Sign shops and mural contractors want to put full-colour pictures straight onto indoor walls of schools, shops and offices. Hand painting takes days, and printed film peels. An equipment distributor will lease them a vertical wall mural printer: a machine that stands before the wall and prints from a computer file. About 200 a year are wanted. It is a middle-priced professional tool, so purchase cost matters, but a spoiled wall costs more.

Two people bring it in a van, set it up on a finished floor and take it away the same day. Walls bow and lean, floors are uneven, and some rooms are low. The picture must be dry at once, and no ink may reach the floor. People walk past while it works. An emergency stop must be within reach of a standing person, and nothing may drop or restart by itself when power fails or returns. EN 60204-1 and EN ISO 13850 apply.

| Need | Target |
|---|---|
| Picture width in one set-up | at least 2.5 m |
| Picture's lower and upper edge | 0.5 m or lower; 2.2 m or higher |
| Wall's deviation from a plane that it follows | 60 mm |
| Clear room height | 3.0 m; after conversion 2.6 m, with 1.5 m of picture height |
| Floor strip before the wall | at most 0.8 m |
| Floor unevenness | 20 mm |
| Misalignment between neighbouring parts of the picture | at most 0.2 mm |
| Time for 2 m² | at most 20 min |
| Sideways push at 2 m height without tipping | 50 N |
| Ink on board | 0.5 kg |
| Longest packed piece | 2.2 m |
| Total mass | at most 85 kg |
| Supply | 230 V single-phase, 300 W |

---

**Where the picture's accuracy comes from**

Three numbers shape this machine: 0.2 mm between neighbouring parts of the picture, 2.2 m of height, and a floor that is 20 mm out. A frame as large as the mural, with a beam moving up and down in it, would be accurate. But its beam would be over 2.5 m long. To pack within 2.2 m it would need a joint within its span, which then has to carry the bending. That leaves a mast that moves along the wall, printing one upright stripe and then stepping sideways.

A mast on a cart running on the bare floor packs smallest. With wheels 367 mm apart across the cart, though, 1 mm of floor error moves the head by 2434 / 367 = 6.6 mm at the top. So I lay a track, level it once, and let the trolley run on that. Along the track the wheelbase is 560 mm, so a 0.05 mm step at a rail joint still shifts the top of a stripe by 0.05 × 2434 / 560 = 0.22 mm. The joint therefore gets 6 mm dowels in reamed holes as well as splice bars.

**Track and trolley**

The track is two 1800 mm sections, 450 mm over the rails. Each side is one aluminium 6063 extrusion: a 60 × 16 mm hollow rail with an inner ledge for the tyres. Welding a ledge to a tube would distort the running face. Four sides per machine come to about 1.5 km of profile a year, which justifies a die of our own. Nine screw feet level the track. The shortest ones leave about 25 mm each way.

A tall trolley on a narrow track wants to tip. I estimate 65 kg in all, with 24 kg of it track. The remaining 41 kg resists with 402 N × 0.183 m = 74 N·m, while 50 N at 2 m asks for 50 × 1.875 = 94 N·m about the ledges. A wider track would use up the floor strip. Instead, the ledge has a 10 mm lip, and four guide rollers run 1 mm beneath it. The rollers also steer the trolley, so the tyres stay 3 mm clear of the rails. Trolley and track now tip only together, about the feet.

The frame is 660 × 360 mm, of 30 × 60 mm slotted profile, with an 8 mm aluminium deck plate. Bought 115 mm polyurethane wheels are keyed to two 15 mm axles of C45. A stepper with a 10:1 reducer drives the front axle by belt. It can give 1.9 × 10 / 0.0572 = 332 N, but tyre grip limits the push to about 165 N. Rolling resistance of 5% and a start at 0.5 m/s² need about 20 + 20 = 40 N. An encoder of 2500 lines on that axle resolves 359 / 10,000 = 0.036 mm.

**Mast and lift**

The mast is a 40 × 40 mm hollow profile. It is split at 2270 mm into lengths of 1937 and 260 mm, which solves both packing and low rooms. With the extension off, the top fitting goes on the mast and the belt is shortened by 520 mm. A round dowel and a diamond pin align the seam. The diamond pin leaves room along the line between the holes, so their spacing needn't be exact.

Two 40 mm posts with cross beams brace the mast up to 1690 mm, and a sloping stay holds it at 1950 mm. The stay's grip is a differential screw, 2 mm against 1.5 mm pitch. One turn moves the mast 0.5 × 1624 / 320 = 2.5 mm at the pin. A plain 2 mm thread would move it 10 mm, too coarse for plumbing.

For the lift I compare a screw with a belt. At 500 mm/s a screw of 10 mm lead turns at 3000 rpm, and a 16 mm one of 2.2 m length whips at about 400. So it is a steel-corded toothed belt, 15 mm wide, returning inside the mast. The carriage with head and ink is about 7.5 kg: 74 N to hold, plus 38 N to accelerate at 5 m/s². The 0.64 N·m servo gives 0.64 × 5 / 0.0239 = 134 N before losses. Its spring brake holds 1.3 × 5 / 0.0239 = 272 N when power fails. Two sliders 114 mm apart on a 15 mm rail see roughly 74 × 84 / 114 = 55 N each from the carriage's overhang, and 24 × 300 / 114 = 63 N sideways with the 2.4 kg head right out. Both are little for a guide of 11.4 kN.

**Reaching a wall that isn't flat**

The head rides on a 150 mm slide with two miniature rails. With a belt, the head could be pushed into the wall once the power is off. A Tr8 × 2 screw locks itself, and 120 N asks for 120 × 0.002 / (2π × 0.3) = 0.13 N·m of the motor's 0.26. Ultrasonic probes above and below the nozzles measure the wall. Two acetal skids stand 1 mm ahead of the nozzles, so a bump meets plastic first.

Drying at once means UV ink and a 50 W lamp on the head. The lamp's window sits about 96 mm above the nozzles, so it follows them on down strokes only. Five light-proof 100 ml tanks ride on the carriage. One tray below them catches spills, and another lies under the parked nozzles.

**Making it at 200 a year**

That volume suits sawn profiles drilled in jigs, and laser-cut, bent sheet. Steel is used for hangers, motor mounts and the control box, aluminium for most other sheet. Milling is kept to faces that need it: the rails' stepped ends, the carriage plate, the belt clamp, the arm's seat for the head plate, and the axle's keyways. Motors, guides, belts, wheels, supplies, lamp and print head are bought.

**Cables, stop and assembly**

A chain with 55 mm bend radius carries supply, data and lamp leads to the carriage. Leads and ink tubes to the head hang in one loop between two flat clamps. The stop button tops out at 1.23 m. It cuts both drives through a contactor and drops the relay for lamp, brake and slide. Only the reset button brings them back, after a power cut too.

The first track section is laid, and the chassis is rolled on at the open joint so that its rollers enter under the lips. Then the second section is spliced on and the track levelled. Mast, brace, stay and control box follow as one tower, then the lift drive and belt, and last the carriage, head and ink.

**Check against the brief**

Four things asked for below aren't in the model yet: a second lamp, with a shade like the first one's, covers for two openings to the belts, a floor cloth and a different plug for the display. They hold up the release.

- Width: met, 2.82 m between stops. The nozzles stay 0.2 m from the track's left end and 0.63 m from its right, so room corners stay blank.
- Edges: upper met, lower missed by 18 mm. Nozzles run from 432 to 2434 mm. The last 35 mm at each end is for creeping and the next 25 mm for the ramp, which still leaves 492 to 2374 mm at full speed. But the lamp's window gets no lower than 518 mm, so below that only its spread light dries the ink. The print head leaves no room to lower it, so a second lamp has to go below the nozzles, where 60 mm of the head can take its 48 mm. Still to be worked out are a new place for the lower probe, the lamp's air and lead, and how the two are lit in turn, this one on up strokes. Drying at the edge is then to be tested.
- Wall deviation: met. The foot discs reach 301 mm from the track's centre line and the head prints out to about 386 mm, which leaves 85 mm. At the 500 mm/s of a printing stroke the slide follows slopes of up to 20 / 500, or 40 mm per metre; a steeper wall has to be printed more slowly.
- Room height: met. The carriage's cables reach 2.70 m at full lift. Converted, they reach 2.44 m with 1.74 m of lift, of which 2114 - 518 = 1596 mm can be printed at full speed and dried, against 1.5 m.
- Floor strip: met, 0.69 m at most.
- Floor unevenness: met, 25 mm.
- Alignment: to be tested, above all across the rail joint. A step there must stay under 0.2 × 560 / 2434 = 0.046 mm, and whether the tolerances of dowels and profile ensure that has to be worked out first. The encoder sits on the driven axle, so it can't see those tyres slip. If they do, it has to move to the rear axle.
- Time: not shown yet, as the estimate is only 7% inside the target; a print has to be timed. Four passes of 28 mm stripes over 1.25 × 1.6 m are 180 strokes of about 3.7 s. Dry at once means that only down strokes may print, with the lamp behind them. Returns at the same speed would make it 22 min and miss the target, so the controller sends the carriage up empty at 800 mm/s, or 1600 rpm at the motor. That takes about 2.5 s, and 180 × (3.7 + 2.5) = 1116 s, or 19 min. The slide keeps up with such a return on slopes of up to 20 / 800, or 25 mm per metre. Steeper walls slow it, and above about 30 mm per metre the target is missed. The second lamp would let up strokes print too, which brings it down to 180 × 3.7 = 666 s, or 11 min.
- Push: met by estimate. The worst place is the left end, toward the wall, with about 145 N·m against 100. A push test follows.
- Ink: met, five tanks of 100 ml, or 0.53 kg at about 1.05 kg per litre.
- Ink on the floor: to be tested. The trays lie under the tanks and the parked nozzles, not under the head as it prints. There a coated cloth of 3.0 × 0.25 m has to cover the floor, and be added to the machine's parts. It reaches from under the rail to the wall, where the rest is turned up, and is cut out round the two feet in its way.
- Packed length: met, 2.08 m for the tower with its lift mount, but the extension has to come off for every trip.
- Mass: 65 kg is an estimate, and the machine may come out nearer 74. To be weighed. Whether two people can set it up and take it away within a day is to be tried.
- Power: 300 W is an estimate without any margin. The loads have to be added up, then measured.
- Standards: to be assessed, including stray UV light and the blow to a hand in the carriage's way, which carries 2.4 J on the fast return against 0.9 J in printing. A shade round the lamp's window reaches as far forward as the head plate, and what still escapes has to be measured. Further out it could smear wet ink: 96 mm from the nozzles, a slope of 40 mm per metre brings the wall 0.096 × 40 = 4 mm nearer. The drive guard is one folded sheet in front of the travel belt, over it and under it, with a trough whose walls rise past the lower run-in. A flat plate hanging 31 mm below the end beam would end 85 mm above the belt's lowest point and leave that run-in open to a hand. From under the deck both belts can still be reached, and the travel belt also from above, through the 92 - 34 = 58 mm between the guard's lid and the drip tray. Both ways in have to be closed, by a wider lid and a cover under the deck.
- Cost: not costed.

Other points stay open. The travel axis is held only by its motor's torque, and whether it needs a brake for power cuts has to be settled. The axle bearings have only their own lips against dust. The guide's 33 holes over 1920 mm may not all line up on every mast: their screws have 0.25 mm each way, and the drilling jig's tolerance has to be set to suit. Two sensor plugs on the main board are alike, so each sensor is tripped by hand before the first run. On the carriage board, the display's and slide motor's plugs are alike too, and a swap would harm the display, so its plug has to be of another kind.

design.py (build123d, millimetres) builds the pieces and their assembly, and ends with product, the parts list, where each made piece names the folder of its shop programs. Its other words: bodies: what moves as one, the first standing still; joins: how the copies of a body hold; joints: a tree, each at 0 in the pose drawn; stops: copies that meet at the end of a range; couples: gears, screws, belts and cables; cables: drawn only; order: each copy with the way it comes from, and how far; show: about six seconds of the product at work; yearly: how many are made in a year; spec: the ratings, loads, sizes and flows of such a product; drives: what moves each axis; tools: tool points with their payload; unit: two parts of one bought reducer or screw. Part 1 of 5:

FILE: design.py
"""Vertical wall mural printer: a trolley on a floor track, a carriage on its mast, and a print head on a short slide.

x runs along the track, y toward the wall and z up, from the floor under the mast's centre.
"""

import math
from functools import cache

from build123d import *


X, Y, Z = Vector(1, 0, 0), Vector(0, 1, 0), Vector(0, 0, 1)
SIDES = (-1, 1)

# ---- Threads and fasteners
PITCH = {3: 0.5, 4: 0.7, 5: 0.8, 6: 1, 8: 1.25, 12: 1.75, 14: 2, 16: 1.5}
CLEAR = {3: 3.4, 4: 4.5, 5: 5.5, 6: 6.6, 8: 9, 12: 13}
CAP_HEAD = {3: (5.5, 2.5), 4: (7, 3), 5: (8.5, 4), 6: (10, 5), 8: (13, 6)}  # ISO 4762: head, key
BUTTON_HEAD = {3: (5.7, 1.65, 2), 4: (7.6, 2.2, 2.5), 5: (9.5, 2.75, 3), 6: (10.5, 3.3, 4), 8: (14, 4.4, 5)}  # ISO 7380: head, height, key
CLINCH = {3: (4.2, 6.3, 1.5), 4: (5.4, 7.9, 2), 6: (8.7, 11, 4)}  # self-clinching nuts: hole, body, height
WASHER = {3: (7, 3.2, 0.5), 4: (9, 4.3, 0.8), 5: (10, 5.3, 1), 6: (12, 6.4, 1.6)}  # ISO 7089: outside, bore, thickness
STANDOFF_D, STANDOFF_L = 4.2, 12
DOWEL, DOWEL_L, HEAD_DOWEL, HEAD_DOWEL_L, DOWEL_FIT = 6, 24, 3, 10, 0.02  # ISO 2338; reamed this much under to press, or over to slide
TIE_STRAP, TIE_HEAD = (4.8, 1.3), (8, 7.9, 5.6)  # cable ties
CLIP_BAND, CLIP_WALL, CLIP_SCREW = 0.8, 2.3, {4: 11, 20: 19}  # cable clamps: band, band with lining, from the bundle to the screw

# ---- Slotted profiles: slot 8, for M6 hammer nuts
SLOT_GAP, SLOT_LIP, PORT = 8.2, 2.1, 6.8
BEAM_W, BEAM_H, BEAM_SLOT = 30, 60, (16.6, 4.8, 9)  # slot: width, depth of its knee, depth
BEAM_CELL = BEAM_H / 4
POST, POST_SLOT = 40, (20.4, 8, 13.6)
MAST, MAST_SLOT, MAST_PORT, MAST_BORE, MAST_SEAT = 40, (16.6, 4.8, 8.6), 14.5, 9.4, 6  # hollow for the belt's return

# ---- Track
SECTION, TRACK_START, TRACK_HALF = 1800, -1415, 225
JOINT_X = TRACK_START + SECTION
RAIL_Z, RAIL_H, RAIL_W, RAIL_WALL = 90, 60, 16, 2
LEDGE_W, LEDGE_H, LEDGE_WALL, LEDGE_LAP = 46, 35, 3, 45  # the ledge laps past the rail's end onto the next section
LEDGE_LIP, LAP_PLAY = 10, 0.2  # the guide rollers run on the ledge's inner wall, under its lip
LEDGE_Y = TRACK_HALF - RAIL_W
GUIDE_FACE = LEDGE_W - LEDGE_LIP
LEDGE_SLOT = 11  # slot in the underside, from the rail
SLOT_Y = LEDGE_Y - LEDGE_SLOT
SPLICE_HOLES = (20, 65, 125)
SPLICE_L, SPLICE_H, SPLICE_T = 280, 36, 10
BUFFER_END, BUFFER, BUFFER_L, BUFFER_Z, BUFFER_PAD = 63, 20, 27, 20, 10  # rubber end stops, and the rib in the inner wall that takes them and the joint's dowel
TIE_L, TIE_W, TIE_H, TIE_FROM_JOINT = 420, 60, 20, (140, 1640)
TIE_X = sorted(JOINT_X + s * at for s in SIDES for at in TIE_FROM_JOINT)
TUBE_WALL, FIX_PITCH, ACCESS = 2, 26, 12
FOOT_W, FOOT_H, FOOT_OUT, FOOT_IN, FOOT_REACH = 50, 30, 80, 14, 58
DISC_D, DISC_T, SPINDLE_L, SPINDLE_THREAD, TOMMY_D, TOMMY_L, TOMMY_DROP = 90, 5, 195, 125, 6, 60, 7
SHORT_SPINDLE_L = 100  # set screws, for the feet that the encoder passes over and the one that the drive guard comes up to: wound right in, they stay below the rail's top
RIVET_NUT_D = 16
# Feet slide along the ledges' slots: x, rail (-1 near, 1 far), the way the bracket points, the handle's angle, the spindle's length
FEET = [(-1312, -1, -1, 50, SPINDLE_L), (185, -1, -1, 35, SPINDLE_L), (-1342, 1, -1, 0, SHORT_SPINDLE_L), (-200, 1, 1, 0, SHORT_SPINDLE_L),
        (600, -1, -1, 35, SPINDLE_L), (970, -1, -1, 30, SPINDLE_L), (2105, -1, -1, 30, SPINDLE_L), (600, 1, 1, 0, SHORT_SPINDLE_L), (1945, 1, 1, 140, SPINDLE_L)]

# ---- Trolley
DECK_X0, DECK_X1, DECK_HALF, FRAME_Z = -240, 420, 180, 295
FRAME_TOP, FRAME_BOTTOM = FRAME_Z + BEAM_H / 2, FRAME_Z - BEAM_H / 2
FRAME_IN, BEAM_Y = DECK_HALF - BEAM_W, DECK_HALF - BEAM_W / 2
SIDE_L = DECK_X1 - DECK_X0 - 2 * BEAM_W
CORNER_L, CORNER_T, CORNER_SCREW = 85, 3, 65
DECK_T, DECK_FRONT = 8, -44
DECK_Z = FRAME_TOP + DECK_T
DECK_SCREWS = [(180, -BEAM_Y), (0, BEAM_Y), (180, BEAM_Y), (360, BEAM_Y), (DECK_X1 - BEAM_W / 2, 60)]
DECK_EARTH_AT = (DECK_X1 - BEAM_W / 2, 30)
WHEEL_D, WHEEL_W, CORE_D, RIM_D, HUB_D, HUB_L, INNER_HUB_D = 115, 45, 100, 88, 44, 53, 32
DISH_OUT, DISH_IN, TYRE_SQUASH = 12, 20, 0.3  # the trolley's weight flattens the tyres
ROLLING_R = WHEEL_D / 2 - TYRE_SQUASH
WHEEL_Y = LEDGE_Y - 3 - WHEEL_W  # the tyres run on the ledges, clear of the rails
AXLE_X, AXLE_Z, AXLE_D, JOURNAL_D, JOURNAL_L = (-180, 380), RAIL_Z + LEDGE_H + ROLLING_R, 15, 12, 51
JOURNAL_PLAY, AXLE_TAP, HUB_KEYWAY = 0.03, 14, JOURNAL_D / 2 + 1.8  # a sliding fit in the wheels' reamed bores
WHEEL_KEY, PULLEY_KEY = (4, 22, 2.5), (5, 25, 3)  # DIN 6885: width, length, depth in the shaft
WHEEL_KEY_Y, SHOULDER_EDGE = WHEEL_Y + 18, 0.3
HANGER_T, HANGER_HALF, HANGER_GATE, UNIT_BOLTS, UNIT_FLANGE = 5, 36, 9, 53, 6.5  # KFL002 bearing units
HANGER_SCREWS = [(12, FRAME_Z - BEAM_CELL - AXLE_Z), (55, FRAME_Z + BEAM_CELL - AXLE_Z)]
ROLLER_D, ROLLER_W, ROLLER_COLLAR, ROLLER_STUD, KEEPER_GAP, TOE_L = 19, 11, 1, 14, 1, 26  # guide rollers on the hangers' toes; under the lips they keep the trolley from tipping
ROLLER_X, ROLLER_Y = -(HANGER_HALF + HANGER_GATE) / 2, LEDGE_Y - GUIDE_FACE - ROLLER_D / 2
TOE_Z = RAIL_Z + LEDGE_H - LEDGE_WALL - KEEPER_GAP - ROLLER_W - ROLLER_COLLAR
SENSOR_L, SENSOR_W, SENSOR_GAP = 30, 10, 3  # flat sensors at both ends of the travel and of the lift
END_SENSOR_AT = (-52, RAIL_Z + BUFFER_Z + CAP_HEAD[8][0] / 2 + SENSOR_GAP + SENSOR_L / 2 - AXLE_Z)  # it sees the head of an end buffer's screw 14 before the buffer is met
ENCODER_Y, ENCODER_D, ENCODER_L, ENCODER_COLLAR, ENCODER_BOLTS, TETHER_T, TETHER_SCREW = WHEEL_Y + 65, 58, 54, 6, 32, 1.5, 10
ENCODER_SOCKET, COLLAR_D, COLLAR_AT = 24, 20, -5.5  # its blind hollow shaft
STUB_D, STUB_FLANGE, STUB_FLANGE_T, STUB_THREAD, STUB_RELIEF = 9.98, 20, 2.5, 13, 2.5
STUB_L = 32
GUARD_T, GUARD_SCREWS = 2, (-90, 130)
GUARD_LID, GUARD_TROUGH, GUARD_LOW = (92, 170), (84, 125), -140  # across the travel belt, over and under it
DRIP_T, DRIP_L, DRIP_Y, DRIP_H, DRIP_DROP, DRIP_SCREWS = 1.5, 136, (-140, 34), 28, 14, (-110, 0)
PURGE_X, PURGE_W, PURGE_SCREWS = (-153, -63), 66, (-138, -78)

# ---- Belt drives: HTD 5M belts, 15 wide; planetary reducers of frame 60
BELT_PITCH, BELT_W, BELT_BACK, BELT_LAND, BELT_TOOTH = 5, 15, 1.17, 0.57, 1.94
PULLEY_HUB, PULLEY_FLANGE, PULLEY_FACE = 8, 1.5, 17
PULLEY_MID = PULLEY_HUB + PULLEY_FLANGE + PULLEY_FACE / 2
PULLEYS = {30: (33, 51, 6), 40: (40, 70, 10)}  # by teeth: hub, flanges, length of the two set screws M5
REDUCER, REDUCER_L, REDUCER_PILOT, REDUCER_BOLTS, REDUCER_SHAFT, REDUCER_SHAFT_L = 60, 62, 50, 70, 14, 35
REDUCER_HOLES = [(a * REDUCER_BOLTS / 8**0.5, b * REDUCER_BOLTS / 8**0.5) for a in SIDES for b in SIDES]
MOUNT_T = 6
TRAVEL_TEETH, TRAVEL_CENTRES, TRAVEL_SLOPE, TRAVEL_BELT_Y = 40, 75, 30, 109
TRAVEL_AT = Vector(AXLE_X[0] + TRAVEL_CENTRES * math.cos(math.radians(TRAVEL_SLOPE)), 84, AXLE_Z + TRAVEL_CENTRES * math.sin(math.radians(TRAVEL_SLOPE)))
TRAVEL_MOUNT_SCREW, PULLEY_KEY_Y = -26, TRAVEL_BELT_Y - 5
KEYWAYS = [(JOURNAL_D, -WHEEL_KEY_Y, WHEEL_KEY), (AXLE_D, PULLEY_KEY_Y, PULLEY_KEY), (JOURNAL_D, WHEEL_KEY_Y, WHEEL_KEY)]
LIFT_TEETH, LIFT_CENTRES, LIFT_AT = 30, 2332.5, Vector(-30, 26, 225.5)
LIFT_R = LIFT_TEETH * BELT_PITCH / (2 * math.pi)
LIFT_MOUNT_SCREWS = [(x, 46) for x in (-25, 5, 35)]

# ---- Mast, brace and stay
# The extension comes off with its own length of guide; the top fitting and the top stop then go on the mast, with the belt shortened by twice as much
MAST_SEAM, MAST_TOP = 2270, 2530
GUIDE_Z, GUIDE_PITCH, GUIDE_END, GUIDE_H, SLIDER_L, SLIDER_HOLES, SLIDER_Z = DECK_Z + 1, 60, 6, 28, 61.4, 26, 57  # profile rail 15
GUIDES = {"Lift guide": (GUIDE_Z, MAST_SEAM), "Extension guide": (MAST_SEAM, MAST_TOP)}
GUIDE_HOLES = {name: [(low + high) / 2 + GUIDE_PITCH * (k - gaps / 2) for k in range(gaps + 1)] for name, (low, high) in GUIDES.items() for gaps in [int(high - low - 2 * GUIDE_END) // GUIDE_PITCH]}
BUMPER, BUMPER_H, BUMPER_STUD, BUMPER_AT = 25, 20, 12, (2, 36)  # the lift's stops, on the deck and under the top stop, which slides down the mast's slot for a low ceiling
TOP_STOP_Z, TOP_STOP_T, TOP_STOP_W, TOP_STOP_SCREWS = 2415, 4, 30, (22, 40)
LIFT_SENSOR_Z = (390, TOP_STOP_Z - 55)  # each sees the stop block's end over the last 35 of the lift, where the carriage only creeps
SEAM_PINS = [(-MAST_PORT, s * MAST_PORT) for s in SIDES]  # a dowel and a diamond pin, beside the guide
DIAMOND_HEAD, DIAMOND_L, DIAMOND_LAND, DIAMOND_FLANK = DOWEL - DOWEL_FIT, 22, 1, 30  # shorter than the dowel, which enters first
JACK_PAD_T, JACK_PAD_GAP, JACK_L = 8, 23, 70  # the jacking screws stand on a steel pad, and have 8.8 of take-up
JACK_PINS = [(MAST_PORT, s * MAST_PORT) for s in SIDES]
MAST_PINS = [(s * MAST_PORT, -s * MAST_PORT) for s in SIDES]
MAST_SCREWS = [(s * MAST_PORT, s * MAST_PORT) for s in SIDES]
FISH_HOLES, FISH_T = (-50, -18, 18, 50), 4
IDLER_Z, IDLER_W, IDLER_FLANGE, IDLER_PIN, IDLER_COLLAR, IDLER_TAP = LIFT_AT.Z + LIFT_CENTRES, 21, 51, 10, 14, 10
IDLER_BEARING, IDLER_BEARING_W, IDLER_BORE = 26, 8, 22  # 6000
IDLER_SEAT, IDLER_JOURNAL, SPACER_BORE = IDLER_BEARING - 0.015, IDLER_PIN + 0.01, IDLER_PIN + 0.2  # M7 and m5
SPACER_L = (MAST - IDLER_W) / 2 - 0.2  # the cheeks clamp the pin, not the bearings
IDLER_D = 2 * (LIFT_R - BELT_LAND - BELT_TOOTH)
CHEEK_T, CHEEK_FRONT, CHEEK_SCREWS, CAP_Z, CAP_T, CAP_SCREWS = 4, -47, (-22, -48), 2586, 10, (-32, 2)
POST_X, POST_Y, BRACE_TOP = 35, (-130, 70), 1690
CROSS_Z, CROSS_L = (875, 1345, 1660), POST_Y[1] - POST_Y[0] - POST
PAD_T, HORN_T, HORN_L = 3, 6, 100
ANGLE_LEG, ANGLE_T, ANGLE_L, ANGLE_DROP, ANGLE_MAST, ANGLE_CROSS = 40, 4, 100, 20, 35, 24
ANGLE_Z = (CROSS_Z[0] - ANGLE_DROP, CROSS_Z[1] - ANGLE_DROP, CROSS_Z[2] - ANGLE_DROP, 1110)
GUSSET_T, GUSSET_W, GUSSET_H, GUSSET_FEET, GUSSET_SCREWS = 2.5, 110, 72, 40, (30, 56)
FORK_L, FORK_W, FORK_H, FORK_WALL, FORK_PIN, FORK_SCREWS = 50, 30, 35, 4, 25, 16
STAY_D, STAY_WALL, STAY_END = 20, 4, 10
STAY_LOW, STAY_HIGH = Vector(365, 0, DECK_Z + FORK_PIN), Vector(MAST / 2 + FORK_PIN, 0, 1950)
GRIP_CONE, RELIEF = 35, 4
STAY_L = (STAY_HIGH - STAY_LOW).length
ROD_L, ROD_THREAD, GRIP_AT, GRIP_L, GRIP_D, GRIP_BORE, GRIP_SPIGOT, TUBE_AT = 245, 40, 262, 55, (24, 32), 32, 28, 322

# ---- Cable chain
CHAIN_X, CHAIN_Y, CHAIN_W, CHAIN_H, CHAIN_R, CHAIN_PITCH, CHAIN_BOSS = -22, -62, 36, 20, 55, 25, 4
CHAIN_TOP, CHAIN_LOOP, CHAIN_END = 1675, 425, 650
ANCHOR_T, ANCHOR_Y, ANCHOR_SCREWS, CHAIN_SCREWS = 3, -97, (1635, 1660), (600, 635)

# ---- Control box, about the middle of its back's lower edge
BOX_AT, BOX_W, BOX_D, BOX_H, BOX_T = Vector(312.5, -25, DECK_Z), 215, 145, 257, 1.5
BOX_SCREWS = [(-85, -20), (-85, -112), (65, -20)]
DOOR_LIP, DOOR_SCREW_X, DOOR_SCREW_Y, DOOR_SCREW_Z = 22, (-75, 75), -BOX_D + 13, (24, 233)
DRIVE_SUPPLY_AT, DRIVE_SUPPLY_HOLES = (45, 143), [(a * 25, b * 75) for a in SIDES for b in SIDES]
LOGIC_SUPPLY_AT, LOGIC_SUPPLY_HOLES = (13, -80), [(a * 58.5, b * 38.5) for a in SIDES for b in SIDES]
TERMINAL_PITCH = 9.5
DRIVER_X, DRIVER_Z, DRIVER_HOLES = (-80, -40), 93, (-55, 55)
MAIN_AT, MAIN_W, MAIN_H = (-55, 204), 80, 90
MAIN_PLUGS = {"supply": (-23, 37), "lamp": (-5, 37), "carriage": (17, 37), "service": (-34, -8), "stop": (34, 27), "brake": (34, 5), "fan": (34, -4), "cure": (34, -13),
              "travel": (-22, -38), "lift": (-4, -38), "encoder": (14, -38), "home": (34, -25), "ends": (-34, -23), "contactor": (34, 14)}
PH_PITCH = 2  # JST PH, the fan's and the contactor's plugs
BOARD_T, BOARD_INSET, BOARD_CORNER = 1.6, 5, 2
FAN_AT, FAN, FAN_HOLES, FAN_T, GRILLE_D, GRILLE_T = (37, 87), 80, 71.5, 25, 112, 12
SOCKET_AT, USB_AT = [(-20, 207), (62, 207)], (-84, 140)
INLET_AT, INLET_CUT, INLET_SCREWS = (-92, 187), (27.5, 47.5), 20
MAINS_EARTH_AT, EARTH_AT, BOND_AT, EARTH_STUD = (-48, 90), (-62, 65), (-60, 40), 10  # welded studs, masked: one for the incoming earth alone, one for supplies and door, one outside for the deck
CONTACTOR_AT, CONTACTOR, CONTACTOR_HOLES = (-84, 112), (36, 48, 36), (-16, 16)
DOOR_EARTH_AT, LUG_L, LUG_WIRE, LUG_TURNS = (-30, 150), 15, 1.7, (-55, 110, 55)
EARTH_PARTS = {"Serrated washer": 0.5, "Ring lug": 0.8, "Earth nut": 3.2}  # thicknesses
BOND = ("Serrated washer", "Ring lug", "Serrated washer")
EARTH_STACK = ("Serrated washer", *["Ring lug"] * len(LUG_TURNS), "Serrated washer", "Earth nut")
NETWORK_AT, DATA_AT, FLOOR_HOLE, GROMMET_D = (-37, 225), (-52, 200), (-83, -84), 25
HANDLE_AT, HANDLE_PITCH = (-25, -62), 120
NOZZLE_CAP_AT = MAIN_AT  # the cap clings to the box's back while the head prints

# ---- Lamp driver box on the brace, about its lower corner at the post
POD_AT, POD_L, POD_D, POD_H, POD_T = Vector(MAST / 2, POST_Y[0] + POST / 2, 1057), 160, 80, 135, 1.5
POD_FAN, POD_POST_SCREWS, POD_LID_SCREWS, POD_LID_Y, POD_HOLE = (114, 75), (25, 110), (45, 135), 68, (43, 38)
LAMP_DRIVER_AT, LAMP_DRIVER_HOLES = (95, 67), (-47, 47)
STOP_AT, RESET_AT = (90, 35), (28, 110)  # the stop button on its top, at chest height, and the reset button on its end

# ---- Carriage, about the middle between the sliders' tops
CARRIAGE_AT = Vector(-MAST / 2 - GUIDE_H, 0, 432)
SKIN_T = 1.5
COVER_X, COVER_Y, COVER_Z, COVER_EDGE = -127, (-125, 97), (-80, 88), -0.5
PLATE_T, PLATE_Y, PLATE_Z = 10, (COVER_Y[0] + SKIN_T, 95), (-78, COVER_Z[1] - SKIN_T)
GROOVE_W, GROOVE_D = 17, CARRIAGE_AT.X - LIFT_AT.X + LIFT_R + BELT_BACK
SINK_D, SINK = 8, 4.5  # counterbores for M4
SLIDER_SCREWS = [(a * SLIDER_HOLES / 2, s * SLIDER_Z + b * SLIDER_HOLES / 2) for s in SIDES for a in SIDES for b in SIDES]
CLAMP_W, CLAMP_L, CLAMP_T, CLAMP_TEETH, CLAMP_GAP, CLAMP_RIB, CLAMP_SQUEEZE, TONGUE_RELIEF = 38, 52, 8, 10, 3, 2.4, 0.2, 0.1
CLAMP_RIBS = 2 * CLAMP_TEETH + 1
TONGUE_L, TONGUE_H = CLAMP_RIBS * BELT_PITCH - CLAMP_GAP, GROOVE_D - BELT_BACK - BELT_LAND + CLAMP_SQUEEZE
CLAMP_SCREWS = [(a * 13.5, b * 18) for a in SIDES for b in SIDES]
STOP_BLOCK_W, STOP_BLOCK_H = 25, 40  # it reaches past the mast from the plate's back, and meets the lift's buffers
STOP_BLOCK_L = POST_X - SENSOR_L / 2 - SENSOR_GAP - CARRIAGE_AT.X
STOP_BLOCK_SCREWS = [(BUMPER_AT[1] + a * 7, b * SLIDER_HOLES / 2 - SLIDER_Z) for a in SIDES for b in SIDES]
COVER_TOP_SCREWS, COVER_SIDE_SCREWS = (-70, 70), (-40, 42)
MAST_PLATE_T, MAST_PLATE_Y, MAST_PLATE_Z, MAST_PLATE_SCREWS = 6, (-182, -122), (-72, 236), [(-110, -20), (-110, 74)]
KEY_AT = [(-15 - 24 * k, -40) for k in range(4)] + [(-39 - 24 * k, -56) for k in range(3)]
PANEL_AT, PANEL_W, PANEL_H = (-52, -28), 120, 80
PANEL_PLUGS = {"loom": (-14, 32), "card": (8, 32), "display": (24, 32), "home": (40, 32), "motor": (-40, 32), "lower probe": (53, 16), "upper probe": (53, 2), "laser": (53, -12)}
DISPLAY_AT, DISPLAY_WINDOW, DISPLAY_HOLES = (-59, 38), (42, 17), (-28, 28)
CARD_AT, CARD_W, CARD_H = (52, -8), 66, 110
# The head's leads and ink tubes hang side by side in one loop, between flat clamps under a window in the cover and one in the head's back
EXIT_X, EXIT, EXIT_Z, BAND_Z = -79, (72, 30), (66, 52), (38, 22)
BAND, BAND_OPENING, BAND_SCREWS = (86, 12, 9), (70, 6), (-39, 39)
LOOP_Z, LOOP_R = -66, 16  # 223 of each lead hang between the clamps: the slide asks for 197 right out, and leaves them this radius right in
LAMP_SWITCH_AT, LASER_BUTTON_AT, ENTRY_AT = (-56, -37), (-56, -18), (-36, -107)
TRAY_T, TRAY_X, TRAY_Y, TRAY_H, TRAY_LOW, TRAY_EAR = 1.5, (-124, -52), (-122, 15), 124, 85, 25
TRAY_SCREWS = [(-63, -100), (-63, -8)]
TANK_X, TANK_Y, TANK = -97, [-105.5 + 26 * k for k in range(5)], (48, 25, 96)  # five inks of 100 ml

# ---- Head slide, in the carriage's frame
REACH = (-25, 125)
MINI_Y, MINI_L, MINI_PITCH, MINI_H, BLOCK_Y, BLOCK_HOLES = -12.5, 211, 25, 13, -57, 20  # miniature rail 12
MINI_COUNT = 9
MINI_HOLES = [(MINI_Y + MINI_PITCH * (k - MINI_COUNT // 2), s * SLIDER_Z) for s in SIDES for k in range(MINI_COUNT)]
BLOCK_SCREWS = [(BLOCK_Y + a * BLOCK_HOLES / 2, s * SLIDER_Z + b * BLOCK_HOLES / 2) for s in SIDES for a in SIDES for b in SIDES]
ARM_X, ARM_T, ARM_LOW = -PLATE_T - MINI_H, 8, 72
SCREW_AT, SCREW_L, SCREW_LEAD = Vector(-56, -87, 10), 175, 2
NEMA17, NEMA17_PILOT = 31, 22
BRACKET_T, BRACKET_W, BRACKET_LEG, BRACKET_FOOT, BRACKET_SCREWS = 4, 43, 70, 35, [(-106, -2), (-106, 22)]
NUT_Y, NUT_BLOCK_T, NUT_BLOCK_H, NUT_BLOCK_OUT, NUT_SCREWS, NUT_BLOCK_SCREWS = -44, 10, 32, 15, 8, 11
NUT_BLOCK_IN = ARM_X - ARM_T - SCREW_AT.X
BUSH_D, BUSH_AT = 5, 10  # for the home sensor's lead
STOP_PIN_AT, STOP_PIN_D, STOP_PIN_L, REACH_HOME_AT, REACH_SENSOR_L = (80, -24), 8, 21, (-62, 26), 23
HEAD_X, HEAD_Y, HEAD_Z, HEAD_T, HEAD_BACK_Z = -134, (160, 255), (-94, 76), 8, -60
ARM_FRONT = HEAD_Y[1] - HEAD_T
HEAD_PLATE_SCREWS, HEAD_BACK_SCREWS, HEAD_COVER_SCREWS = (-70, -10, 50), (-42, 30), (185, 230)
NOZZLE_AT, NOZZLE_WINDOW, NOZZLE_HOLES = (-82, 2), (43, 37), [(a * 24, b * 29) for a in SIDES for b in SIDES]
NOZZLE_PROUD, NOZZLE_FLANGE, NOZZLE_BODY = 3, (58, 68, 4), (52, 44, 22)
# The print head is pushed against two dowels and the tip of a screw, a turn of which skews it by 0.6 degrees
HEAD_DOWELS = [(NOZZLE_AT[0], NOZZLE_AT[1] - (NOZZLE_FLANGE[1] + HEAD_DOWEL) / 2), (NOZZLE_AT[0] + (NOZZLE_FLANGE[0] + HEAD_DOWEL) / 2, NOZZLE_AT[1] - 26)]
SKEW_AT, SKEW_L = (ARM_FRONT - 12, NOZZLE_AT[1] + 18), 40
SKID_L, SKID_W, SKID_T, SKID_RAMP, SKID_SCREWS, SKID_SINK = 80, 12, NOZZLE_PROUD + 1, 30, (-20, 20), 7.7  # two skids meet the wall before the nozzles do
SKID_X = [NOZZLE_AT[0] + s * 38 for s in SIDES]
DAMPER_X, DAMPER_Y = [NOZZLE_AT[0] + 10 * k for k in range(-2, 3)], ARM_FRONT - NOZZLE_FLANGE[2] - NOZZLE_BODY[2]
PROBE_AT, LASER_AT, PROBE_L, PROBE_BACK, PROBE_OPENING = [(-100, -75), (-56, 56)], (-110, 56), 40, 30, 24  # the probes stand back by their blind zone
HOLDER_L, HOLDER_W, HOLDER_H, HOLDER_T, HOLDER_AXIS, HOLDER_SCREWS = 48, 40, 35, 4, 18, 19
LAMP_AT, LAMP, LAMP_SCREWS = (-85, 201), (96, 86, 48), [(-30, 0), (30, 0)]
SHADE_HALF, SHADE_H = 47, 38  # a collar before the lamp's window


# ======================================================================== Features that many pieces share
HOLES = []  # the drilled and tapped holes of the pieces built so far: the drilling programs are written from it


def facing(at, way, along=None):
    """A place whose z axis points along way."""
    return Location(Plane(origin=at, x_dir=along, z_dir=way))


def block(xs, ys, zs, mode=Mode.ADD):
    with Locations((sum(xs) / 2, sum(ys) / 2, sum(zs) / 2)):
        Box(*(abs(b - a) for a, b in (xs, ys, zs)), mode=mode)


def rod(points, way, d, length, mode=Mode.ADD):
    with Locations(*[facing(p, way) for p in points]):
        Cylinder(d / 2, length, align=(Align.CENTER, Align.CENTER, Align.MIN), mode=mode)


def pierce(points, way, d, depth):
    rod(points, way, d, depth, Mode.SUBTRACT)


def drill(points, way, d, depth, blind=False, **more):
    HOLES.extend({"at": tuple(Vector(p)), "along": tuple(way), "d": d, "depth": depth, "blind": blind, **more} for p in points)
    pierce(points, way, d, depth)
    if blind:
        with Locations(*[facing(Vector(p) + way * depth, way) for p in points]):
            Cone(d / 2, 0, 0.3 * d, align=(Align.CENTER, Align.CENTER, Align.MIN), mode=Mode.SUBTRACT)


def tap(points, way, m, depth, blind=False, pitch=None):
    """Threads, drawn at the major diameter; a blind one is drilled three pitches deeper."""
    pitch = pitch or PITCH[m]
    drill(points, way, round(m - pitch + 0.01, 1), depth + 3 * pitch * blind, blind, tap=m, pitch=pitch, tap_depth=depth)
    pierce(points, way, m, depth)


def tap_port(points, way, m, depth):
    """Threads in the screw ports that an extrusion brings with it."""
    HOLES.extend({"at": tuple(Vector(p)), "along": tuple(way), "d": round(m - PITCH[m] + 0.01, 1), "depth": depth + 3 * PITCH[m], "blind": True, "tap": m, "pitch": PITCH[m], "tap_depth": depth} for p in points)
    pierce(points, way, m, depth)


def flange(start, end, out, up, t, height, ears=(0, 0), outline=None):
    """A square bend of inner radius t, which begins at the line start-end on a sheet's outer face, and the leg beyond it.

    The leg is height tall and wider than the bend by its ears; or outline gives its far corners (along the bend, height).
    """
    start, run = Vector(start), Vector(end) - Vector(start)
    along = run.normalized()
    with BuildSketch(Plane(start + up * 2 * t, x_dir=out, z_dir=out.cross(-up))) as bend:
        Circle(2 * t)
        Circle(t, mode=Mode.SUBTRACT)
        Rectangle(2 * t, 2 * t, align=Align.MIN, mode=Mode.INTERSECT)
    extrude(bend.sketch, amount=run.length, dir=along)
    outline = outline or [(run.length + ears[1], height), (-ears[0], height)]
    with BuildSketch(Plane(start + out * 2 * t, x_dir=along, z_dir=along.cross(up))) as leg:
        Polygon((-ears[0], 2 * t), (run.length + ears[1], 2 * t), *outline, align=None)
    extrude(leg.sketch, amount=t, dir=-out)


def tray(plane, us, vs, t, walls):
    """A folded sheet on plane, us by vs outside; walls gives the height of those at "-u", "+u", "-v" and "+v"."""
    u0, u1, v0, v1 = (edge - s * 2 * t * (side in walls) for edge, s, side in zip((*us, *vs), SIDES * 2, ("-u", "+u", "-v", "+v")))
    with BuildSketch(plane) as floor:
        Polygon((u0, v0), (u1, v0), (u1, v1), (u0, v1), align=None)
    extrude(floor.sketch, amount=t, dir=plane.z_dir)
    edges = {"-u": ((u0, v0), (u0, v1), -plane.x_dir, "v"), "+u": ((u1, v0), (u1, v1), plane.x_dir, "v"),
             "-v": ((u0, v0), (u1, v0), -plane.y_dir, "u"), "+v": ((u0, v1), (u1, v1), plane.y_dir, "u")}
    for side, height in walls.items():
        a, b, out, across = edges[side]
        ears = [(t - 0.2) * (sign + across in walls) for sign in "-+"]  # the walls meet corner to corner
        flange(plane.from_local_coords(a), plane.from_local_coords(b), out, plane.z_dir, t, height, ears)


def window(plane, at, size, depth, radius=2):
    """A rounded opening, cut to both sides of plane."""
    with BuildSketch(plane) as opening:
        with Locations(*at):
            RectangleRounded(*size, radius)
    extrude(opening.sketch, amount=depth, both=True, mode=Mode.SUBTRACT)


def t_slot(wide, knee, deep):
    """The corners of a slot in a face at x = 0 that looks along +x."""
    half = [(1, SLOT_GAP / 2), (-SLOT_LIP, SLOT_GAP / 2), (-SLOT_LIP, wide / 2), (-knee, wide / 2), (-deep, wide / 2 - deep + knee)]
    return half + [(x, -y) for x, y in half[::-1]]


def corners(at, w, h, inset=0):
    return [(at[0] + a * (w / 2 - inset), at[1] + b * (h / 2 - inset)) for a in SIDES for b in SIDES]


@cache
def beam_section():
    with BuildSketch() as section:
        RectangleRounded(BEAM_W, BEAM_H, 2)
        with Locations(*[Location((s * BEAM_W / 2, c * BEAM_CELL), 90 - 90 * s) for s in SIDES for c in SIDES], *[Location((0, s * BEAM_H / 2), 90 * s) for s in SIDES]):
            Polygon(*t_slot(*BEAM_SLOT), align=None, mode=Mode.SUBTRACT)
        with Locations((0, BEAM_CELL), (0, -BEAM_CELL)):
            Circle(PORT / 2, mode=Mode.SUBTRACT)
        half = [(13, -4.7), (13, 4.7), (9.4, 4.7), (5.1, 9), (-5.1, 9), (-9.4, 4.7)]
        Polygon(*half, *[(-x, -y) for x, y in half], align=None, mode=Mode.SUBTRACT)
    return section.sketch


@cache
def post_section():
    with BuildSketch() as section:
        RectangleRounded(POST, POST, 2)
        with PolarLocations(POST / 2, 4):
            Polygon(*t_slot(*POST_SLOT), align=None, mode=Mode.SUBTRACT)
        with GridLocations(30.2, 30.2, 2, 2):
            Rectangle(5.8, 5.8, mode=Mode.SUBTRACT)
        Circle(PORT / 2, mode=Mode.SUBTRACT)
    return section.sketch


@cache
def mast_section():
    with BuildSketch() as section:
        RectangleRounded(MAST, MAST, 2)
        with PolarLocations(MAST / 2, 3, -90, 270):  # the fourth face is the guide's seat
            Polygon(*t_slot(*MAST_SLOT), align=None, mode=Mode.SUBTRACT)
        with Locations((MAST_BORE, 0)):
            Rectangle(MAST / 2 + MAST_BORE - MAST_SEAT, 2 * MAST_BORE, align=(Align.MAX, Align.CENTER), mode=Mode.SUBTRACT)
        with GridLocations(2 * MAST_PORT, 2 * MAST_PORT, 2, 2):
            Circle(2.5, mode=Mode.SUBTRACT)
    return section.sketch


@cache
def rail_section():
    """Rail and ledge are one profile; about the foot of the rail's inner face."""
    w, floor, top, pad = RAIL_WALL, BEAM_SLOT[2] + RAIL_WALL, LEDGE_H - LEDGE_WALL, GUIDE_FACE - BUFFER_PAD
    with BuildSketch() as section:
        Polygon((-RAIL_W, 0), (GUIDE_FACE, 0), (GUIDE_FACE, top), (LEDGE_W, top), (LEDGE_W, LEDGE_H), (0, LEDGE_H), (0, RAIL_H), (-RAIL_W, RAIL_H), align=None)
        fillet(section.vertices().group_by(Axis.X)[-1], 1)
        with Locations((-RAIL_W / 2, RAIL_H / 2)):
            Rectangle(RAIL_W - 2 * w, RAIL_H - 2 * w, mode=Mode.SUBTRACT)
        with Locations(Location((LEDGE_SLOT, 0), -90)):
            Polygon(*t_slot(*BEAM_SLOT), align=None, mode=Mode.SUBTRACT)
        Polygon((w, floor), (LEDGE_SLOT + 4.9, floor), (LEDGE_SLOT + 10.3, 5.6), (LEDGE_SLOT + 10.3, w), (GUIDE_FACE - w, w), (GUIDE_FACE - w, BUFFER_Z - 7),
                (pad, BUFFER_Z - 5.5), (pad, BUFFER_Z + 5.5), (GUIDE_FACE - w, BUFFER_Z + 7), (GUIDE_FACE - w, top), (w, top), align=None, mode=Mode.SUBTRACT)
    return section.sketch


# ======================================================================== Track
def rail(inward):
    """A section's side, about the middle of its rail; the ledge lies toward y = inward. Any section can end the track."""
    start, end, dowel = -SECTION / 2, SECTION / 2, (inward * (GUIDE_FACE - BUFFER_PAD / 2), BUFFER_Z)
    with BuildPart() as side:
        with BuildSketch(Plane.YZ.offset(start)):
            add(rail_section())
        extrude(amount=SECTION + LEDGE_LAP)
        block((start, start + LEDGE_LAP), (0, LEDGE_W), (0, RAIL_H), Mode.SUBTRACT)
        block((end - LAP_PLAY, end + LEDGE_LAP), (-RAIL_W, LAP_PLAY), (0, RAIL_H), Mode.SUBTRACT)
        if inward < 0:
            mirror(about=Plane.XZ, mode=Mode.REPLACE)
        first, *others = [(s * (end - at), -inward * RAIL_W, RAIL_H / 2) for s in SIDES for at in SPLICE_HOLES]
        drill([first], Y * inward, CLEAR[6], RAIL_W)
        drill(others, Y * inward, CLEAR[6], RAIL_WALL)
        tap([(LEDGE_LAP + s * (end - BUFFER_END), inward * GUIDE_FACE, BUFFER_Z) for s in SIDES], Y * -inward, 8, BUFFER_PAD)
        drill([(start + LEDGE_LAP, *dowel)], X, DOWEL + DOWEL_FIT, DOWEL_L / 2 + 3, blind=True, ream=True)
        drill([(end + LEDGE_LAP, *dowel)], -X, DOWEL - DOWEL_FIT, DOWEL_L / 2 + 3, blind=True, ream=True)
    return side.part


def make_rail():
    return rail(1)


def make_far_rail():
    return rail(-1)


def make_splice_bar():
    with BuildPart() as bar:
        with BuildSketch() as outline:
            Rectangle(SPLICE_L, SPLICE_H)
            chamfer(outline.vertices(), 3)
        extrude(amount=SPLICE_T)
        tap([(s * at, 0, SPLICE_T) for s in SIDES for at in SPLICE_HOLES], -Z, 6, SPLICE_T)
    return bar.part


def make_cross_tie():
    screws = [(a * FIX_PITCH / 2, s * SLOT_Y) for a in SIDES for s in SIDES]
    with BuildPart() as tie:
        with BuildSketch(Plane.XZ):
            Rectangle(TIE_W, TIE_H)
            Rectangle(TIE_W - 2 * TUBE_WALL, TIE_H - 2 * TUBE_WALL, mode=Mode.SUBTRACT)
        extrude(amount=TIE_L / 2, both=True)
        drill([(x, y, TIE_H / 2) for x, y in screws], -Z, CLEAR[6], TUBE_WALL)
        drill([(x, y, -TIE_H / 2) for x, y in screws], Z, ACCESS, TUBE_WALL)
    return tie.part


def make_foot_bracket():
    with BuildPart() as bracket:
        with BuildSketch(Plane.XZ.offset(-FOOT_IN)):
            RectangleRounded(FOOT_W, FOOT_H, 2 * TUBE_WALL)
            RectangleRounded(FOOT_W - 2 * TUBE_WALL, FOOT_H - 2 * TUBE_WALL, TUBE_WALL, mode=Mode.SUBTRACT)
        extrude(amount=FOOT_IN + FOOT_OUT)
        drill([(a * FIX_PITCH / 2, 0, FOOT_H / 2) for a in SIDES], -Z, CLEAR[6], TUBE_WALL)
        drill([(a * FIX_PITCH / 2, 0, -FOOT_H / 2) for a in SIDES], Z, ACCESS, TUBE_WALL)
        drill([(0, -FOOT_REACH, FOOT_H / 2)], -Z, CLEAR[12], TUBE_WALL)
        drill([(0, -FOOT_REACH, -FOOT_H / 2)], Z, RIVET_NUT_D, TUBE_WALL)
    return bracket.part


def make_foot_spindle():
    with BuildPart() as spindle:
        Cylinder(6, SPINDLE_L, align=(Align.CENTER, Align.CENTER, Align.MIN))
        chamfer(spindle.edges().filter_by(GeomType.CIRCLE), 1)
        drill([(-6, 0, SPINDLE_L - TOMMY_DROP)], X, TOMMY_D, 12)
    return spindle.part


def make_foot_disc():
    with BuildPart() as disc:
        with BuildSketch():
            Circle(DISC_D / 2)
            Circle(3, mode=Mode.SUBTRACT)  # centres the nut in the welding jig
        extrude(amount=DISC_T)
    return disc.part


# ======================================================================== Trolley
def beam(length, tapped):
    with BuildPart() as member:
        extrude(beam_section(), amount=length)
        for z, way in [(0, Z), (length, -Z)] * tapped:
            tap_port([(0, c * BEAM_CELL, z) for c in SIDES], way, 8, 22)
    return member.part


def make_side_beam():
    return beam(SIDE_L, False)


def make_end_beam():
    return beam(2 * DECK_HALF, True)


def make_corner_plate():
    with BuildPart() as plate:
        with BuildSketch():
            RectangleRounded(CORNER_L, BEAM_H, 2, align=(Align.MIN, Align.CENTER))
            for x, m in ((BEAM_W / 2, 8), (CORNER_SCREW, 6)):
                with Locations(*[(x, c * BEAM_CELL) for c in SIDES]):
                    Circle(CLEAR[m] / 2, mode=Mode.SUBTRACT)
        extrude(amount=CORNER_T / 2, both=True)
    return plate.part


def make_deck_plate():
    """About the mast's centre, on its top face."""
    with BuildPart() as deck:
        with BuildSketch() as outline:
            Polygon((DECK_FRONT, -DECK_HALF), (DECK_X1, -DECK_HALF), (DECK_X1, DECK_HALF), (DECK_FRONT, DECK_HALF), align=None)
            fillet(outline.vertices(), 5)
            with Locations((LIFT_AT.X + LIFT_R, 0)):  # the belt's return
                RectangleRounded(12, 2 * MAST_BORE, 2, mode=Mode.SUBTRACT)
            with Locations((BOX_AT.X - 11, BOX_AT.Y - 68)):  # cables and screw heads under the control box
                RectangleRounded(178, 64, 10, mode=Mode.SUBTRACT)
            with Locations(*[(BOX_AT.X + LOGIC_SUPPLY_AT[0] + x, BOX_AT.Y + LOGIC_SUPPLY_AT[1] + y) for x, y in LOGIC_SUPPLY_HOLES if y < 0]):
                Circle(5, mode=Mode.SUBTRACT)
            with Locations((230, 88)):  # lightening
                RectangleRounded(280, 106, 20, mode=Mode.SUBTRACT)
            with Locations(*[(POST_X, y) for y in POST_Y]):
                Circle(CLEAR[8] / 2, mode=Mode.SUBTRACT)
        extrude(amount=-DECK_T)
        through = DECK_SCREWS + MAST_SCREWS + [(POST_X + s * GUSSET_FEET, -BEAM_Y) for s in SIDES]
        drill([(x, y, 0) for x, y in through], -Z, CLEAR[6], DECK_T)
        drill([(BOX_AT.X + x, BOX_AT.Y + y, 0) for x, y in BOX_SCREWS], -Z, CLEAR[6], DECK_T)
        drill([(x, y, 0) for x, y in MAST_PINS], -Z, 5, DECK_T)
        tap([(x, y, 0) for x, y in LIFT_MOUNT_SCREWS + [(STAY_LOW.X + s * FORK_SCREWS, 0) for s in SIDES]], -Z, 6, DECK_T)
        tap([(*BUMPER_AT, 0)], -Z, 6, DECK_T)
        tap([(*DECK_EARTH_AT, 0)], -Z, 4, DECK_T)
    return deck.part


def hanger(side, ear=()):
    """About the axle; x points toward the trolley's middle. Its leg meets the end buffer, and its toe, bent toward z = side, carries a guide roller."""
    t, low, top, gate, half = HANGER_T, FRAME_BOTTOM - AXLE_Z, FRAME_TOP - AXLE_Z - 3, HANGER_GATE, HANGER_HALF
    toe = TOE_Z - AXLE_Z
    with BuildPart() as plate:
        with BuildSketch() as outline:
            Polygon((-half, toe + t), (-gate, toe + t), (-gate, 0), (gate, 0), (gate, -16), (half, -16), (70, low), (70, top), (-6, top), (-6, low - 4), (-half, 20), *ear, align=None)
            fillet([v for v in outline.vertices() if v.Y != 0 and v.Y > toe + 2 * t], 4)
            Circle(gate, mode=Mode.SUBTRACT)
            with Locations(*HANGER_SCREWS, *[(s * UNIT_BOLTS / 2, 0) for s in SIDES]):
                Circle(CLEAR[6] / 2, mode=Mode.SUBTRACT)
        extrude(amount=t / 2, both=True)
        flange((-half, toe + t, -side * t / 2), (-gate, toe + t, -side * t / 2), -Y, Z * side, t, TOE_L)
        drill([(ROLLER_X, toe, side * (ROLLER_Y - FRAME_IN + t / 2))], -Y, 6.1, t)
        if ear:
            tap([(*END_SENSOR_AT, t / 2)], -Z, 3, t)
    return plate.part


def make_axle_hanger():
    return hanger(1)


def make_stop_hanger():
    """The other hand, with an ear for an end sensor."""
    x, y = END_SENSOR_AT
    return hanger(-1, ((-HANGER_HALF, y + 8), (x - 7, y + 8), (x - 7, y - 8), (-HANGER_HALF, y - 8)))


def make_axle():
    end = WHEEL_Y + JOURNAL_L
    with BuildPart() as axle:
        Cylinder(AXLE_D / 2, 2 * WHEEL_Y)
        Cylinder((JOURNAL_D - JOURNAL_PLAY) / 2, 2 * end)
        chamfer([e for e in axle.edges().filter_by(GeomType.CIRCLE) if e.radius > 7 or abs(e.arc_center.Z) > end - 1], SHOULDER_EDGE)
        for d, z, (width, length, depth) in KEYWAYS:
            with BuildSketch(Plane.YZ.offset(d / 2 - depth)):
                with Locations((0, z)):
                    SlotOverall(length, width, rotation=90)
            extrude(amount=depth, mode=Mode.SUBTRACT)
        for s in SIDES:
            tap([(0, 0, s * end)], Z * -s, 6, AXLE_TAP, blind=True)
    return axle.part


def make_encoder_stub():
    """Takes the place of a wheel's end screw and washer, and turns the encoder."""
    r, rim, t = STUB_D / 2, STUB_FLANGE / 2, STUB_FLANGE_T
    with BuildPart() as stub:
        with BuildSketch(Plane.XZ):
            Polygon((0, -STUB_THREAD), (2.3, -STUB_THREAD), (3, 0.7 - STUB_THREAD), (3, -STUB_RELIEF), (2.3, -STUB_RELIEF), (2.3, 0), (rim, 0), (rim, t),
                    (r, t), (r, STUB_L - 0.5), (r - 0.5, STUB_L), (0, STUB_L), align=None)
        revolve(axis=Axis.Z)
        drill([(x, 0, 0) for x in (-7.5, 7.5)], Z, 2.5, t)  # for a pin spanner
    return stub.part


def make_encoder_tether():
    """About the encoder's face."""
    top, t = FRAME_BOTTOM - AXLE_Z, TETHER_T
    with BuildPart() as tether:
        with BuildSketch(Plane.XZ) as outline:
            Polygon((-22, -14), (22, -14), (22, top - 2 * t), (-4, top - 2 * t), (-4, 30), (-22, 14), align=None)
            fillet([v for v in outline.vertices() if v.Y < 40], 4)
            Circle(COLLAR_D / 2 + 0.5, mode=Mode.SUBTRACT)
            with GridLocations(ENCODER_BOLTS, 1, 2, 1):
                Circle(CLEAR[3] / 2, mode=Mode.SUBTRACT)
        extrude(amount=t, dir=-Y)
        flange((-4, 0, top - 2 * t), (22, 0, top - 2 * t), Z, -Y, t, ENCODER_Y - BEAM_Y + 11)
        pierce([(TETHER_SCREW, BEAM_Y - ENCODER_Y, top)], -Z, CLEAR[6], t)
    return tether.part


def make_drive_guard():
    """About the end beam's lower slot; a lid over the frame and a trough below it cover the travel belt, which a hand can still reach between lid and drip tray."""
    t, (near, far), edge = GUARD_T, GUARD_LID, GUARD_TROUGH[1]
    top = BEAM_H / 2 + BEAM_CELL + 0.5 - t  # the lid lies just clear of the beams
    with BuildPart() as guard:
        with BuildSketch(Plane.YZ) as outline:
            Polygon((-170, 10), (-170, -22), (-30, -22), (10, GUARD_LOW + 30), (edge, GUARD_LOW + 30), (edge, -22), (far, -22), (far, top), (near, top), (near, 10), align=None)
            fillet([v for v in outline.vertices() if v.Y < top - 1], 3)
            with Locations(*[(y, 0) for y in GUARD_SCREWS]):
                Circle(CLEAR[6] / 2, mode=Mode.SUBTRACT)
        extrude(amount=-t)
        tray(Plane.XY.offset(GUARD_LOW), (-t, 160), GUARD_TROUGH, t, {"-u": 40, "-v": 28, "+v": 28})  # its walls pass under the axle
        flange((-t, near, top), (-t, far, top), Z, X, t, DECK_FRONT - 2 - DECK_X0 + t)
    return guard.part


def make_drip_tray():
    """About the end beam's upper slot; it catches what is spilt at the tanks, and its rim leaves a finger's room under the carriage."""
    with BuildPart() as pan:
        tray(Plane.XY.offset(-DRIP_DROP), (0, DRIP_L), DRIP_Y, DRIP_T, dict.fromkeys(("-u", "+u", "-v", "+v"), DRIP_H))
        pierce([(0, y, 0) for y in DRIP_SCREWS], X, CLEAR[6], DRIP_T)
        pierce([(DRIP_L, y, 0) for y in DRIP_SCREWS], -X, 10, DRIP_T)  # for the screwdriver
    return pan.part


def make_purge_tray():
    """About the far side beam's lower slot; it lies under the nozzles of the parked head."""
    with BuildPart() as pan:
        tray(Plane.XY.offset(-DRIP_DROP), PURGE_X, (0, PURGE_W), DRIP_T, dict.fromkeys(("-u", "+u", "-v", "+v"), DRIP_H))
        pierce([(x, 0, 0) for x in PURGE_SCREWS], Y, CLEAR[6], DRIP_T)
        pierce([(x, PURGE_W, 0) for x in PURGE_SCREWS], -Y, 10, DRIP_T)  # for the screwdriver
    return pan.part


def make_travel_mount():
    """About the reducer's face."""
    t, wall, low, top = MOUNT_T, DECK_X0 + BEAM_W - TRAVEL_AT.X, FRAME_BOTTOM - TRAVEL_AT.Z, FRAME_TOP - TRAVEL_AT.Z - 2
    with BuildPart() as mount:
        with BuildSketch(Plane.XZ) as outline:
            Polygon((wall + 2 * t, low), (wall + 5 * t, low), (-35, 15), (-35, -35), (35, -35), (35, 35), (-20, top), (wall + 2 * t, top), align=None)
            fillet([v for v in outline.vertices() if v.X > wall + 3 * t], 5)
            Circle(REDUCER_PILOT / 2 + 0.15, mode=Mode.SUBTRACT)
            with Locations(*REDUCER_HOLES):
                Circle(CLEAR[5] / 2, mode=Mode.SUBTRACT)
        extrude(amount=t, dir=Y)
        flange((wall + 2 * t, t, low), (wall + 2 * t, t, top), -X, -Y, t, 48)
        with BuildSketch(Plane.YZ.offset(wall)):  # the mount slides up to tension the belt
            with Locations(*[(TRAVEL_MOUNT_SCREW, FRAME_Z + c * BEAM_CELL - TRAVEL_AT.Z) for c in SIDES]):
                SlotOverall(12, CLEAR[6], rotation=90)
        extrude(amount=t, mode=Mode.SUBTRACT)
    return mount.part

def make_lift_mount():
    """About the reducer's face."""
    t, top = MOUNT_T, FRAME_TOP - LIFT_AT.Z
    with BuildPart() as mount:
        with BuildSketch(Plane.XZ) as outline:
            Polygon((-35, -35), (35, -35), (76, 60), (76, top - 2 * t), (-12, top - 2 * t), (-12, 70), (-35, 40), align=None)
            fillet([v for v in outline.vertices() if v.Y < 75], 5)
            Circle(REDUCER_PILOT / 2 + 0.15, mode=Mode.SUBTRACT)
            with Locations(*REDUCER_HOLES):
                Circle(CLEAR[5] / 2, mode=Mode.SUBTRACT)
        extrude(amount=t, dir=-Y)
        flange((-12, -t, top - 2 * t), (76, -t, top - 2 * t), Z, Y, t, 40)
        pierce([(x - LIFT_AT.X, y - LIFT_AT.Y, top) for x, y in LIFT_MOUNT_SCREWS], -Z, CLEAR[6], t)
    return mount.part


# ======================================================================== Mast, brace and stay
def mast_length(low, high, guide):
    with BuildPart() as mast:
        extrude(mast_section(), amount=high - low)
        tap([(-MAST / 2, 0, z - low) for z in GUIDE_HOLES[guide]], X, 4, MAST_SEAT)
        if low < MAST_SEAM:
            tap_port([(x, y, 0) for x, y in MAST_SCREWS], Z, 6, 22)
            drill([(x, y, high - low) for x, y in SEAM_PINS], -Z, DOWEL + DOWEL_FIT, DOWEL_L / 2 + 3, blind=True, ream=True, port=True)
        else:
            drill([(x, y, 0) for x, y in SEAM_PINS], Z, DOWEL - DOWEL_FIT, DOWEL_L / 2 + 3, blind=True, ream=True, port=True)
    return mast.part


def make_mast():
    return mast_length(DECK_Z, MAST_SEAM, "Lift guide")


def make_mast_extension():
    return mast_length(MAST_SEAM, MAST_TOP, "Extension guide")


def make_fish_plate():
    with BuildPart() as plate:
        with BuildSketch():
            RectangleRounded(2 * FISH_HOLES[-1] + 24, 26, 3)
            with Locations(*[(x, 0) for x in FISH_HOLES]):
                Circle(CLEAR[6] / 2, mode=Mode.SUBTRACT)
        extrude(amount=FISH_T)
    return plate.part


def make_top_cheek():
    """About the mast's top."""
    top = CAP_Z + CAP_T - MAST_TOP
    with BuildPart() as cheek:
        with BuildSketch(Plane.XZ) as outline:
            Polygon((MAST / 2, -62), (MAST / 2, top), (CHEEK_FRONT, top), (CHEEK_FRONT, -9), (-MAST / 2, -30), (-MAST / 2, -62), align=None)
            fillet(outline.vertices(), 3)
            for m, points in ((6, [(0, z) for z in CHEEK_SCREWS]), (5, [(LIFT_AT.X, IDLER_Z - MAST_TOP)]),
                              (4, [(x, CAP_Z + CAP_T / 2 - MAST_TOP) for x in CAP_SCREWS])):
                with Locations(*points):
                    Circle(CLEAR[m] / 2, mode=Mode.SUBTRACT)
        extrude(amount=CHEEK_T / 2, both=True)
    return cheek.part


def make_top_cap():
    with BuildPart() as cap:
        block((CHEEK_FRONT, MAST / 2), (-MAST / 2, MAST / 2), (0, CAP_T))
        tap([(-MAST_PORT, s * MAST_PORT, CAP_T) for s in SIDES], -Z, 6, CAP_T)  # jacking screws, which tension the belt
        for s in SIDES:
            tap([(x, s * MAST / 2, CAP_T / 2) for x in CAP_SCREWS], Y * -s, 4, 9, blind=True)
    return cap.part


def make_jack_pad():
    """Lies on the mast's top, forked round the idler."""
    half = MAST / 2 - 0.2
    with BuildPart() as pad:
        with BuildSketch():
            RectangleRounded(MAST, 2 * half, 2)
            with Locations((-MAST / 2, 0)):
                RectangleRounded(MAST, JACK_PAD_GAP, 4, mode=Mode.SUBTRACT)
        extrude(amount=JACK_PAD_T)
        drill([(x, y, JACK_PAD_T) for x, y in JACK_PINS], -Z, 5, JACK_PAD_T)
    return pad.part


def make_top_stop():
    """About the mast's face, at the underside of the shelf for its buffer; a tail hangs down for the sensor."""
    t, (x0, x1) = TOP_STOP_T, [BUMPER_AT[0] + s * TOP_STOP_W / 2 for s in SIDES]
    top, sensor, back = TOP_STOP_SCREWS[1] + 9, LIFT_SENSOR_Z[1] - TOP_STOP_Z, POST_X + 8
    with BuildPart() as stop:
        with BuildSketch(Plane.XZ) as outline:
            Polygon((x0, 2 * t), (x1, 2 * t), (x1, 4 * t), (x1 + 2 * t, 4 * t), (x1 + 2 * t, sensor - 8), (back, sensor - 8), (back, 6 * t), (x1, top), (x0, top), align=None)
            fillet([v for v in outline.vertices() if v.Y != 2 * t], 3)
            with Locations(*[(0, z) for z in TOP_STOP_SCREWS]):
                Circle(CLEAR[6] / 2, mode=Mode.SUBTRACT)
        extrude(amount=t, dir=Y)
        flange((x0, 0, 2 * t), (x1, 0, 2 * t), -Z, Y, t, TOP_STOP_W)
        drill([(BUMPER_AT[0], BUMPER_AT[1] - MAST / 2, 0)], Z, CLEAR[6], t)
        tap([(POST_X, t, sensor)], -Y, 3, t)
    return stop.part


def make_idler():
    half, seat, face = IDLER_W / 2, IDLER_SEAT / 2, PULLEY_FACE / 2
    side = [(IDLER_BORE / 2, half - IDLER_BEARING_W), (seat, half - IDLER_BEARING_W), (seat, half - 0.5), (seat + 0.5, half), (IDLER_FLANGE / 2, half), (IDLER_FLANGE / 2, face), (IDLER_D / 2, face)]
    with BuildPart() as idler:
        with BuildSketch(Plane.XZ):
            Polygon(*[(r, -z) for r, z in side], *side[::-1], align=None)
        revolve(axis=Axis.Z)
    return idler.part


def make_idler_pin():
    r = IDLER_JOURNAL / 2
    with BuildPart() as pin:
        with BuildSketch(Plane.XZ):
            Polygon((0, -MAST / 2), (IDLER_COLLAR / 2, -MAST / 2), (IDLER_COLLAR / 2, -IDLER_W / 2), (r, -IDLER_W / 2), (r, MAST / 2 - 0.5), (r - 0.5, MAST / 2), (0, MAST / 2), align=None)
        revolve(axis=Axis.Z)
        for s in SIDES:
            tap([(0, 0, s * MAST / 2)], Z * -s, 5, IDLER_TAP, blind=True)
    return pin.part


def make_idler_spacer():
    with BuildPart() as spacer:
        with BuildSketch():
            Circle(IDLER_COLLAR / 2)
            Circle(SPACER_BORE / 2, mode=Mode.SUBTRACT)
        extrude(amount=SPACER_L)
    return spacer.part


def make_brace_post():
    with BuildPart() as post:
        extrude(post_section(), amount=BRACE_TOP - DECK_Z)
        drill([(0, -POST / 2, z + c * BEAM_CELL - DECK_Z) for z in CROSS_Z for c in SIDES], Y, CLEAR[8], POST)
        tap_port([(0, 0, 0)], Z, 8, 24)
        tap_port([(0, 0, BRACE_TOP - DECK_Z)], -Z, 8, 16)
    return post.part


def make_post_cap():
    with BuildPart() as cap:
        with BuildSketch():
            RectangleRounded(POST, POST, 2)
            Circle(CLEAR[8] / 2, mode=Mode.SUBTRACT)
        extrude(amount=PAD_T)
    return cap.part


def make_cross_beam():
    return beam(CROSS_L, True)


def make_screw_pad():
    with BuildPart() as pad:
        with BuildSketch(Plane.XZ):
            RectangleRounded(POST - 4, BEAM_H - 4, 3)
            with GridLocations(1, 2 * BEAM_CELL, 1, 2):
                Circle(CLEAR[8] / 2, mode=Mode.SUBTRACT)
        extrude(amount=PAD_T / 2, both=True)
    return pad.part


def make_cable_horn():
    """A screw pad with a barbed horn, round which the mains cord is wound for transport."""
    half = [(-18, 28), (18, 28), (18, 10), (30, 10), (61, 36), (68, 36), (71, 11), (HORN_L, 4)]
    with BuildPart() as horn:
        with BuildSketch(Plane.XZ) as outline:
            Polygon(*[(x, -z) for x, z in half], *half[::-1], align=None)
            fillet(outline.vertices(), 3)
            with GridLocations(1, 2 * BEAM_CELL, 1, 2):
                Circle(CLEAR[8] / 2, mode=Mode.SUBTRACT)
        extrude(amount=HORN_T / 2, both=True)
    return horn.part


def make_mast_angle():
    """About its heel, in the corner between mast and cross beam."""
    with BuildPart() as angle:
        with BuildSketch():
            Rectangle(ANGLE_LEG, ANGLE_T, align=Align.MIN)
            Rectangle(ANGLE_T, ANGLE_LEG, align=Align.MIN)
        extrude(amount=ANGLE_L / 2, both=True)
        drill([(MAST / 2, 0, s * ANGLE_MAST) for s in SIDES], Y, CLEAR[6], ANGLE_T)
        drill([(0, ANGLE_CROSS, ANGLE_DROP + c * BEAM_CELL) for c in SIDES], X, CLEAR[6], ANGLE_T)
    return angle.part
